We supply standard parts to toolmakers, who fit sets of die springs between the punch holder and the stripper plate of a press tool.
Worn springs are replaced one for one, so ours must work in tools that already exist.

1. Supply a die spring of the extra heavy class to ISO 10243, marked in that class's yellow so that a toolmaker can tell it at a glance.
2. It stands in flat-bottomed pockets of 16 mm bore and may have an 8 mm rod through it. Free length is 64 mm, within 0.75 mm.
3. Some tools guide it by the pocket alone, others by the rod alone. It must move freely in both, with no more than 0.7 mm of play on the diameter in either.
4. To share load with springs already in use, it must give 41.2 N/mm, within 10%, up to 16 mm of compression.
5. Press settings drift. At 16 mm it must still have at least 3 mm of travel before it goes solid.
6. In normal duty it works between 3 and 11 mm of compression and should last a million strokes. It sees 16 mm only in some tools, where a shorter life is accepted.
7. It must stand square on a plain flat floor within 2°, without a seat or cup.
8. It must resist rust in damp stores and in the presence of press oil.
9. We expect to sell 50,000 a year, made in lots of some thousands. The aim is a works cost below 1.50 dollars each.
10. The maker produces standard press-tool parts. There is no labour for hand work on single springs, and no machine will be bought for this one size.

---

**What the pocket, rod and stroke demand**

1. The load case is 16 mm of compression: 41.2 × 16 = 659 N. Normal duty runs from 3 to 11 mm, or about 124 to 453 N. The first case sets the peak stress, the second the fatigue range.

2. Between an 8 mm rod and a 16 mm pocket there is 4 mm on each side. The spring must nearly fill it, because play is limited to 0.7 mm against both guides. It must also keep 19 mm of travel: 16 mm of work and 3 mm of reserve. Thick wire fills the room but uses up the travel, and that conflict governs the design.

**Filling the ring without losing the travel**

3. I choose a helical spring of rectangular wire, wider radially than it is tall.
   - Round wire loses. With 0.7 mm of play at both guides and 0.08 mm of coat, it must be at least 3.14 mm thick. On a 12 mm mean diameter its rate is 79,300 × 3.14⁴ / (8 × 12³ × n), so 41.2 N/mm takes 13.5 active coils. With closed, ground ends these stack to about 47 mm bare and 49 mm coated. That leaves about 15 mm of travel, less than the working stroke.
   - A helix cut from solid bar could have the same section. But a 15.4 mm bar 64 mm long weighs about 94 g, for a spring of 36 g, and the cut runs across the grain. The waste and the machine time don't suit the cost aim.

4. The bare outside diameter is 15.4 mm and the bore 8.6 mm. With 0.08 mm of coat these become 15.56 and 8.44 mm, so play is 0.44 mm at each guide. The coils swell by up to about 0.1 mm as they close, by estimate. That leaves about 0.34 mm in the pocket and gives about 0.54 mm on the rod. The rest is for coiling scatter.

5. The wire is therefore (15.4 − 8.6) / 2 = 3.4 mm wide, on a 12 mm mean diameter.

**Trading wire height against coil count**

6. The wire is 2.6 mm tall with 1 mm corners, and there are 14 active coils. With a section factor of 0.212, the rate is 0.212 × 79,300 × 3.4 × 2.6³ / (14 × 12³) = 41.5 N/mm.
   - At 2.8 mm tall, the same rate needs about 16 active coils or more. The coated stack then passes 50 mm and the stroke no longer fits.
   - At 2.4 mm tall, fewer coils are needed, but shear stress rises by more than a tenth.

7. One closed turn at each end makes 16 turns in all. Over the 64 mm free length the active pitch is 4.30 mm, with bare gaps of 1.70 mm. These also let shot reach the bore.

8. Along the line of the tips, the solid stack is 15 × 2.6 + 2 × 0.6 = 40.2 mm bare. Seventeen layers of wire, coated on both sides, add 2.7 mm. Solid height is thus about 43 mm and travel about 21 mm.

**Making the ends stand flat**

9. The first and last 0.75 turn are wound at a finer pitch, about 2.06 mm, so that each tip comes to bear on the next coil. Grinding takes 2 mm off the wire at the tip and leaves 0.6 mm. The ground face runs through about 300°, so the spring needs no cup. The tips are cut square and left unwelded, which saves hand work.

10. The rims of the ground faces are rounded to 0.5 mm, and the edge where each tip meets its ground face to 0.25 mm, so that these edges don't scrape the pocket or shed their coat.

**Strength, set and surface**

11. The material is spring steel, ordered as oil-tempered chrome-silicon wire of about 1,900 MPa. It is coiled in its hard state, so the springs need no hardening afterwards. Peak shear at the bore is estimated at 1,030 MPa at full stroke, or about 64 MPa per millimetre. Normal duty spans 8 mm, so its range is about 510 MPa. Both figures are still to be tested.

12. The coil index is only 12 / 3.4 = 3.5. Such tight coiling thickens the inner side of the wire and thins the outer. The wire is therefore ordered as a keystone section, thin side inward, which coils to an even 2.6 mm. The tight bend also leaves high stress, so stress relief follows at once.

13. Each spring is wound and ground to 64.5 mm, then pressed solid once. That takes about 890 N, a third more than the working force. It takes out the 0.5 mm allowance and leaves helpful stress at the bore, so that later full strokes stay elastic.

14. Yellow powder, 80 µm thick, gives both the class marking and the rust protection. Acid plating is ruled out because hydrogen can embrittle wire this strong.

**From wire to finished spring**

- Coil on a standard CNC coiler. It asks for one diameter, one hand and a pitch change near each end.
- Stress relieve in baskets at about 400 °C, so that the oven's cost is shared.
- Grind both ends in several passes.
- Shot peen, which rounds the edges and puts the surface in compression for fatigue.
- Phosphate, powder coat and cure.
- Preset last, because the heat of the cure would relax the benefit.
- Test samples for length, squareness and force.

Wire is the only bought form; there are no bought components.

**Fitting it in the press tool**

1. Choose springs of one class and length and stand them evenly in their pockets.
2. Pass the rods or stripper bolts through, where the tool has them, and fit the stripper.
3. Tighten the bolts evenly to give about 3 mm of preload.
4. Inch the press through one stroke and check that preload plus travel stays within 16 mm.

**Check against the brief**

1. Yellow marking: met. The class itself rests on the rate, which is to be tested.
2. Pocket, rod and length: diameters met at nominal sizes, with 15.56 mm outside (about 15.66 mm when closed) and 8.44 mm bore when coated. The nominal length is 64 mm; the 0.75 mm tolerance is to be tested, as set varies with each wire lot and the 0.5 mm allowance must be trimmed on the first springs.
3. Play: to be tested. At nominal sizes it is 0.44 mm in the pocket and at most about 0.54 mm on the rod, but coiling scatter must be gauged.
4. Rate: 41.5 N/mm by calculation; the 10% band is to be tested. Wire 0.05 mm too tall raises the rate by about 4%, so wire height needs close control.
5. Reserve before solid: met. 64 − 43 − 16 leaves about 5 mm, and a spring 0.75 mm short still keeps about 4.3 mm, against the 3 mm asked.
6. Life: to be tested. Life at 16 mm is limited, which is the price of this much force in a 16 mm pocket.
7. Squareness: the ends are square as designed; the 2° limit is to be tested on ground springs.
8. Rust: to be tested. The coat is the only barrier, so a chipped spring must be replaced.
9. Volume and cost: coiling, basket heat treatment and unwelded ends suit 50,000 a year and serve the cost aim. Not costed.
10. Maker's limits: no step needs hand fitting, but the labour limit is to be tested, as springs must be hung for powder and fed to presetting without hand work on each. Whether the maker's present coiling, grinding and peening machines can take this size is to be tested.

One weakness remains in use. At 64 / 12 = 5.3 mean diameters long, the spring could buckle if used without a pocket or rod, above all if its seats tilt or shift sideways.

design.py (build123d, millimetres) builds the pieces and their assembly, and ends with product, the parts list, where each made piece names the folder of its shop programs. Its other words: order: each copy with the way it comes from, and how far; part_of: the larger machine; yearly: how many are made in a year; spec: the ratings, loads, sizes and flows of such a product.

FILE: design.py
from build123d import *

# Die spring, extra heavy load (yellow): right-hand, both ends closed and ground.
FREE_LENGTH = 64
SET_ALLOWANCE = 0.5  # wound and ground so much longer, which presetting takes out
OUTSIDE_D = 15.4  # ISO 10243 hole 16, less room for coiling scatter, coat and swelling under load
BORE_D = 8.6  # ISO 10243 rod 8, widened for coiling scatter and coat
WIRE_T = 2.6  # along the axis, as keystone wire lies once coiled; gives 41.5 N/mm and a coated solid height of 43
WIRE_CORNER_R = 1
TURNS = 16
END_TURNS = 0.75  # wound at a finer pitch, which closes the end
TIP_T = 0.6  # what grinding leaves of each tip
TIP_GAP = 0.02  # each tip bears on the next coil, and is drawn just clear of it
TIP_ANGLE = 100
TIP_R = 0.25  # edge of each tip, rounded by peening and coat
EDGE_R = 0.5  # rims of the ground faces, likewise
EDGE_RUN_OUT = 0.02  # the rims' rounding ends just outside the wire
COAT_UM = 80  # powder

RATE = 41.2
STROKE = FREE_LENGTH / 4

WIRE_W = (OUTSIDE_D - BORE_D) / 2
COIL_R = (OUTSIDE_D + BORE_D) / 4
START_Z = TIP_T - WIRE_T / 2  # the middle of the wire at the first tip
CLOSED_RISE = WIRE_T + TIP_GAP  # over the first and the last full turn
ACTIVE_TURNS = TURNS - 2


def winding(length):
    """Turns and pitch of closed end, open coils and closed end, for a length over the ground faces."""
    pitch = (length - 2 * (START_Z + CLOSED_RISE)) / ACTIVE_TURNS
    end_pitch = (CLOSED_RISE - (1 - END_TURNS) * pitch) / END_TURNS
    return [(END_TURNS, end_pitch), (TURNS - 2 * END_TURNS, pitch), (END_TURNS, end_pitch)]


def make_spring(length=FREE_LENGTH):
    """One wire, coiled about z, with its ground faces at 0 and length."""
    with BuildPart() as spring:
        # Closed end, open coils, closed end
        start = Pos(0, 0, START_Z)
        for turns, pitch in winding(length):
            with BuildLine() as centre_line:
                Helix(pitch, turns * pitch, COIL_R)
            with BuildSketch(start * Plane.XZ.location):
                with Locations((COIL_R, 0)):
                    RectangleRounded(WIRE_W, WIRE_T, WIRE_CORNER_R)
            sweep(path=start * centre_line.wire(), is_frenet=True)
            start *= Pos(0, 0, turns * pitch) * Rot(0, 0, turns * 360)
        # Ground bearing faces with rounded rims
        with BuildSketch(Plane.XZ):
            with Locations((COIL_R, length / 2)):
                RectangleRounded(WIRE_W + 2 * EDGE_RUN_OUT, length, EDGE_R)
        revolve(axis=Axis.Z, mode=Mode.INTERSECT)
        # Rounded tips
        tips = spring.edges().filter_by(Axis.X).sort_by(Axis.Z)
        fillet([tips.first, tips.last], TIP_R)
    return spring.part


if __name__ == "__main__":
    assembly = Compound(children=[
        Location((0, 0, OUTSIDE_D / 2), (-90, 0, TIP_ANGLE)) * make_spring(),  # Spring-1
    ])

product = {
    "name": "Die spring ISO 10243, 16 x 64, extra heavy load",
    "yearly": 50000,
    "part_of": "press tool",
    "pieces": {
        # Shear at the bore reaches 1030 MPa at full stroke; presetting at 890 N, a third over the rated force, keeps that elastic.
        "Spring": {"folder": "spring", "material": "spring steel", "finish": "#f5c000 paint"},
    },
    "order": [{"put": ["Spring-1"]}],
    "spec": {
        "size": [OUTSIDE_D, FREE_LENGTH, OUTSIDE_D],
        "grams": 36,
        "mates": [["Spring-1", "ISO 10243 hole 16"], ["Spring-1", "ISO 10243 rod 8"]],
        # The rated force is spread over one ground face, and a pocket floor bears it at the other
        "loads": [{"on": "Spring-1", "newtons": RATE * STROKE, "way": [0, 1, 0], "at": [0, 0, OUTSIDE_D / 2]}],
    },
}
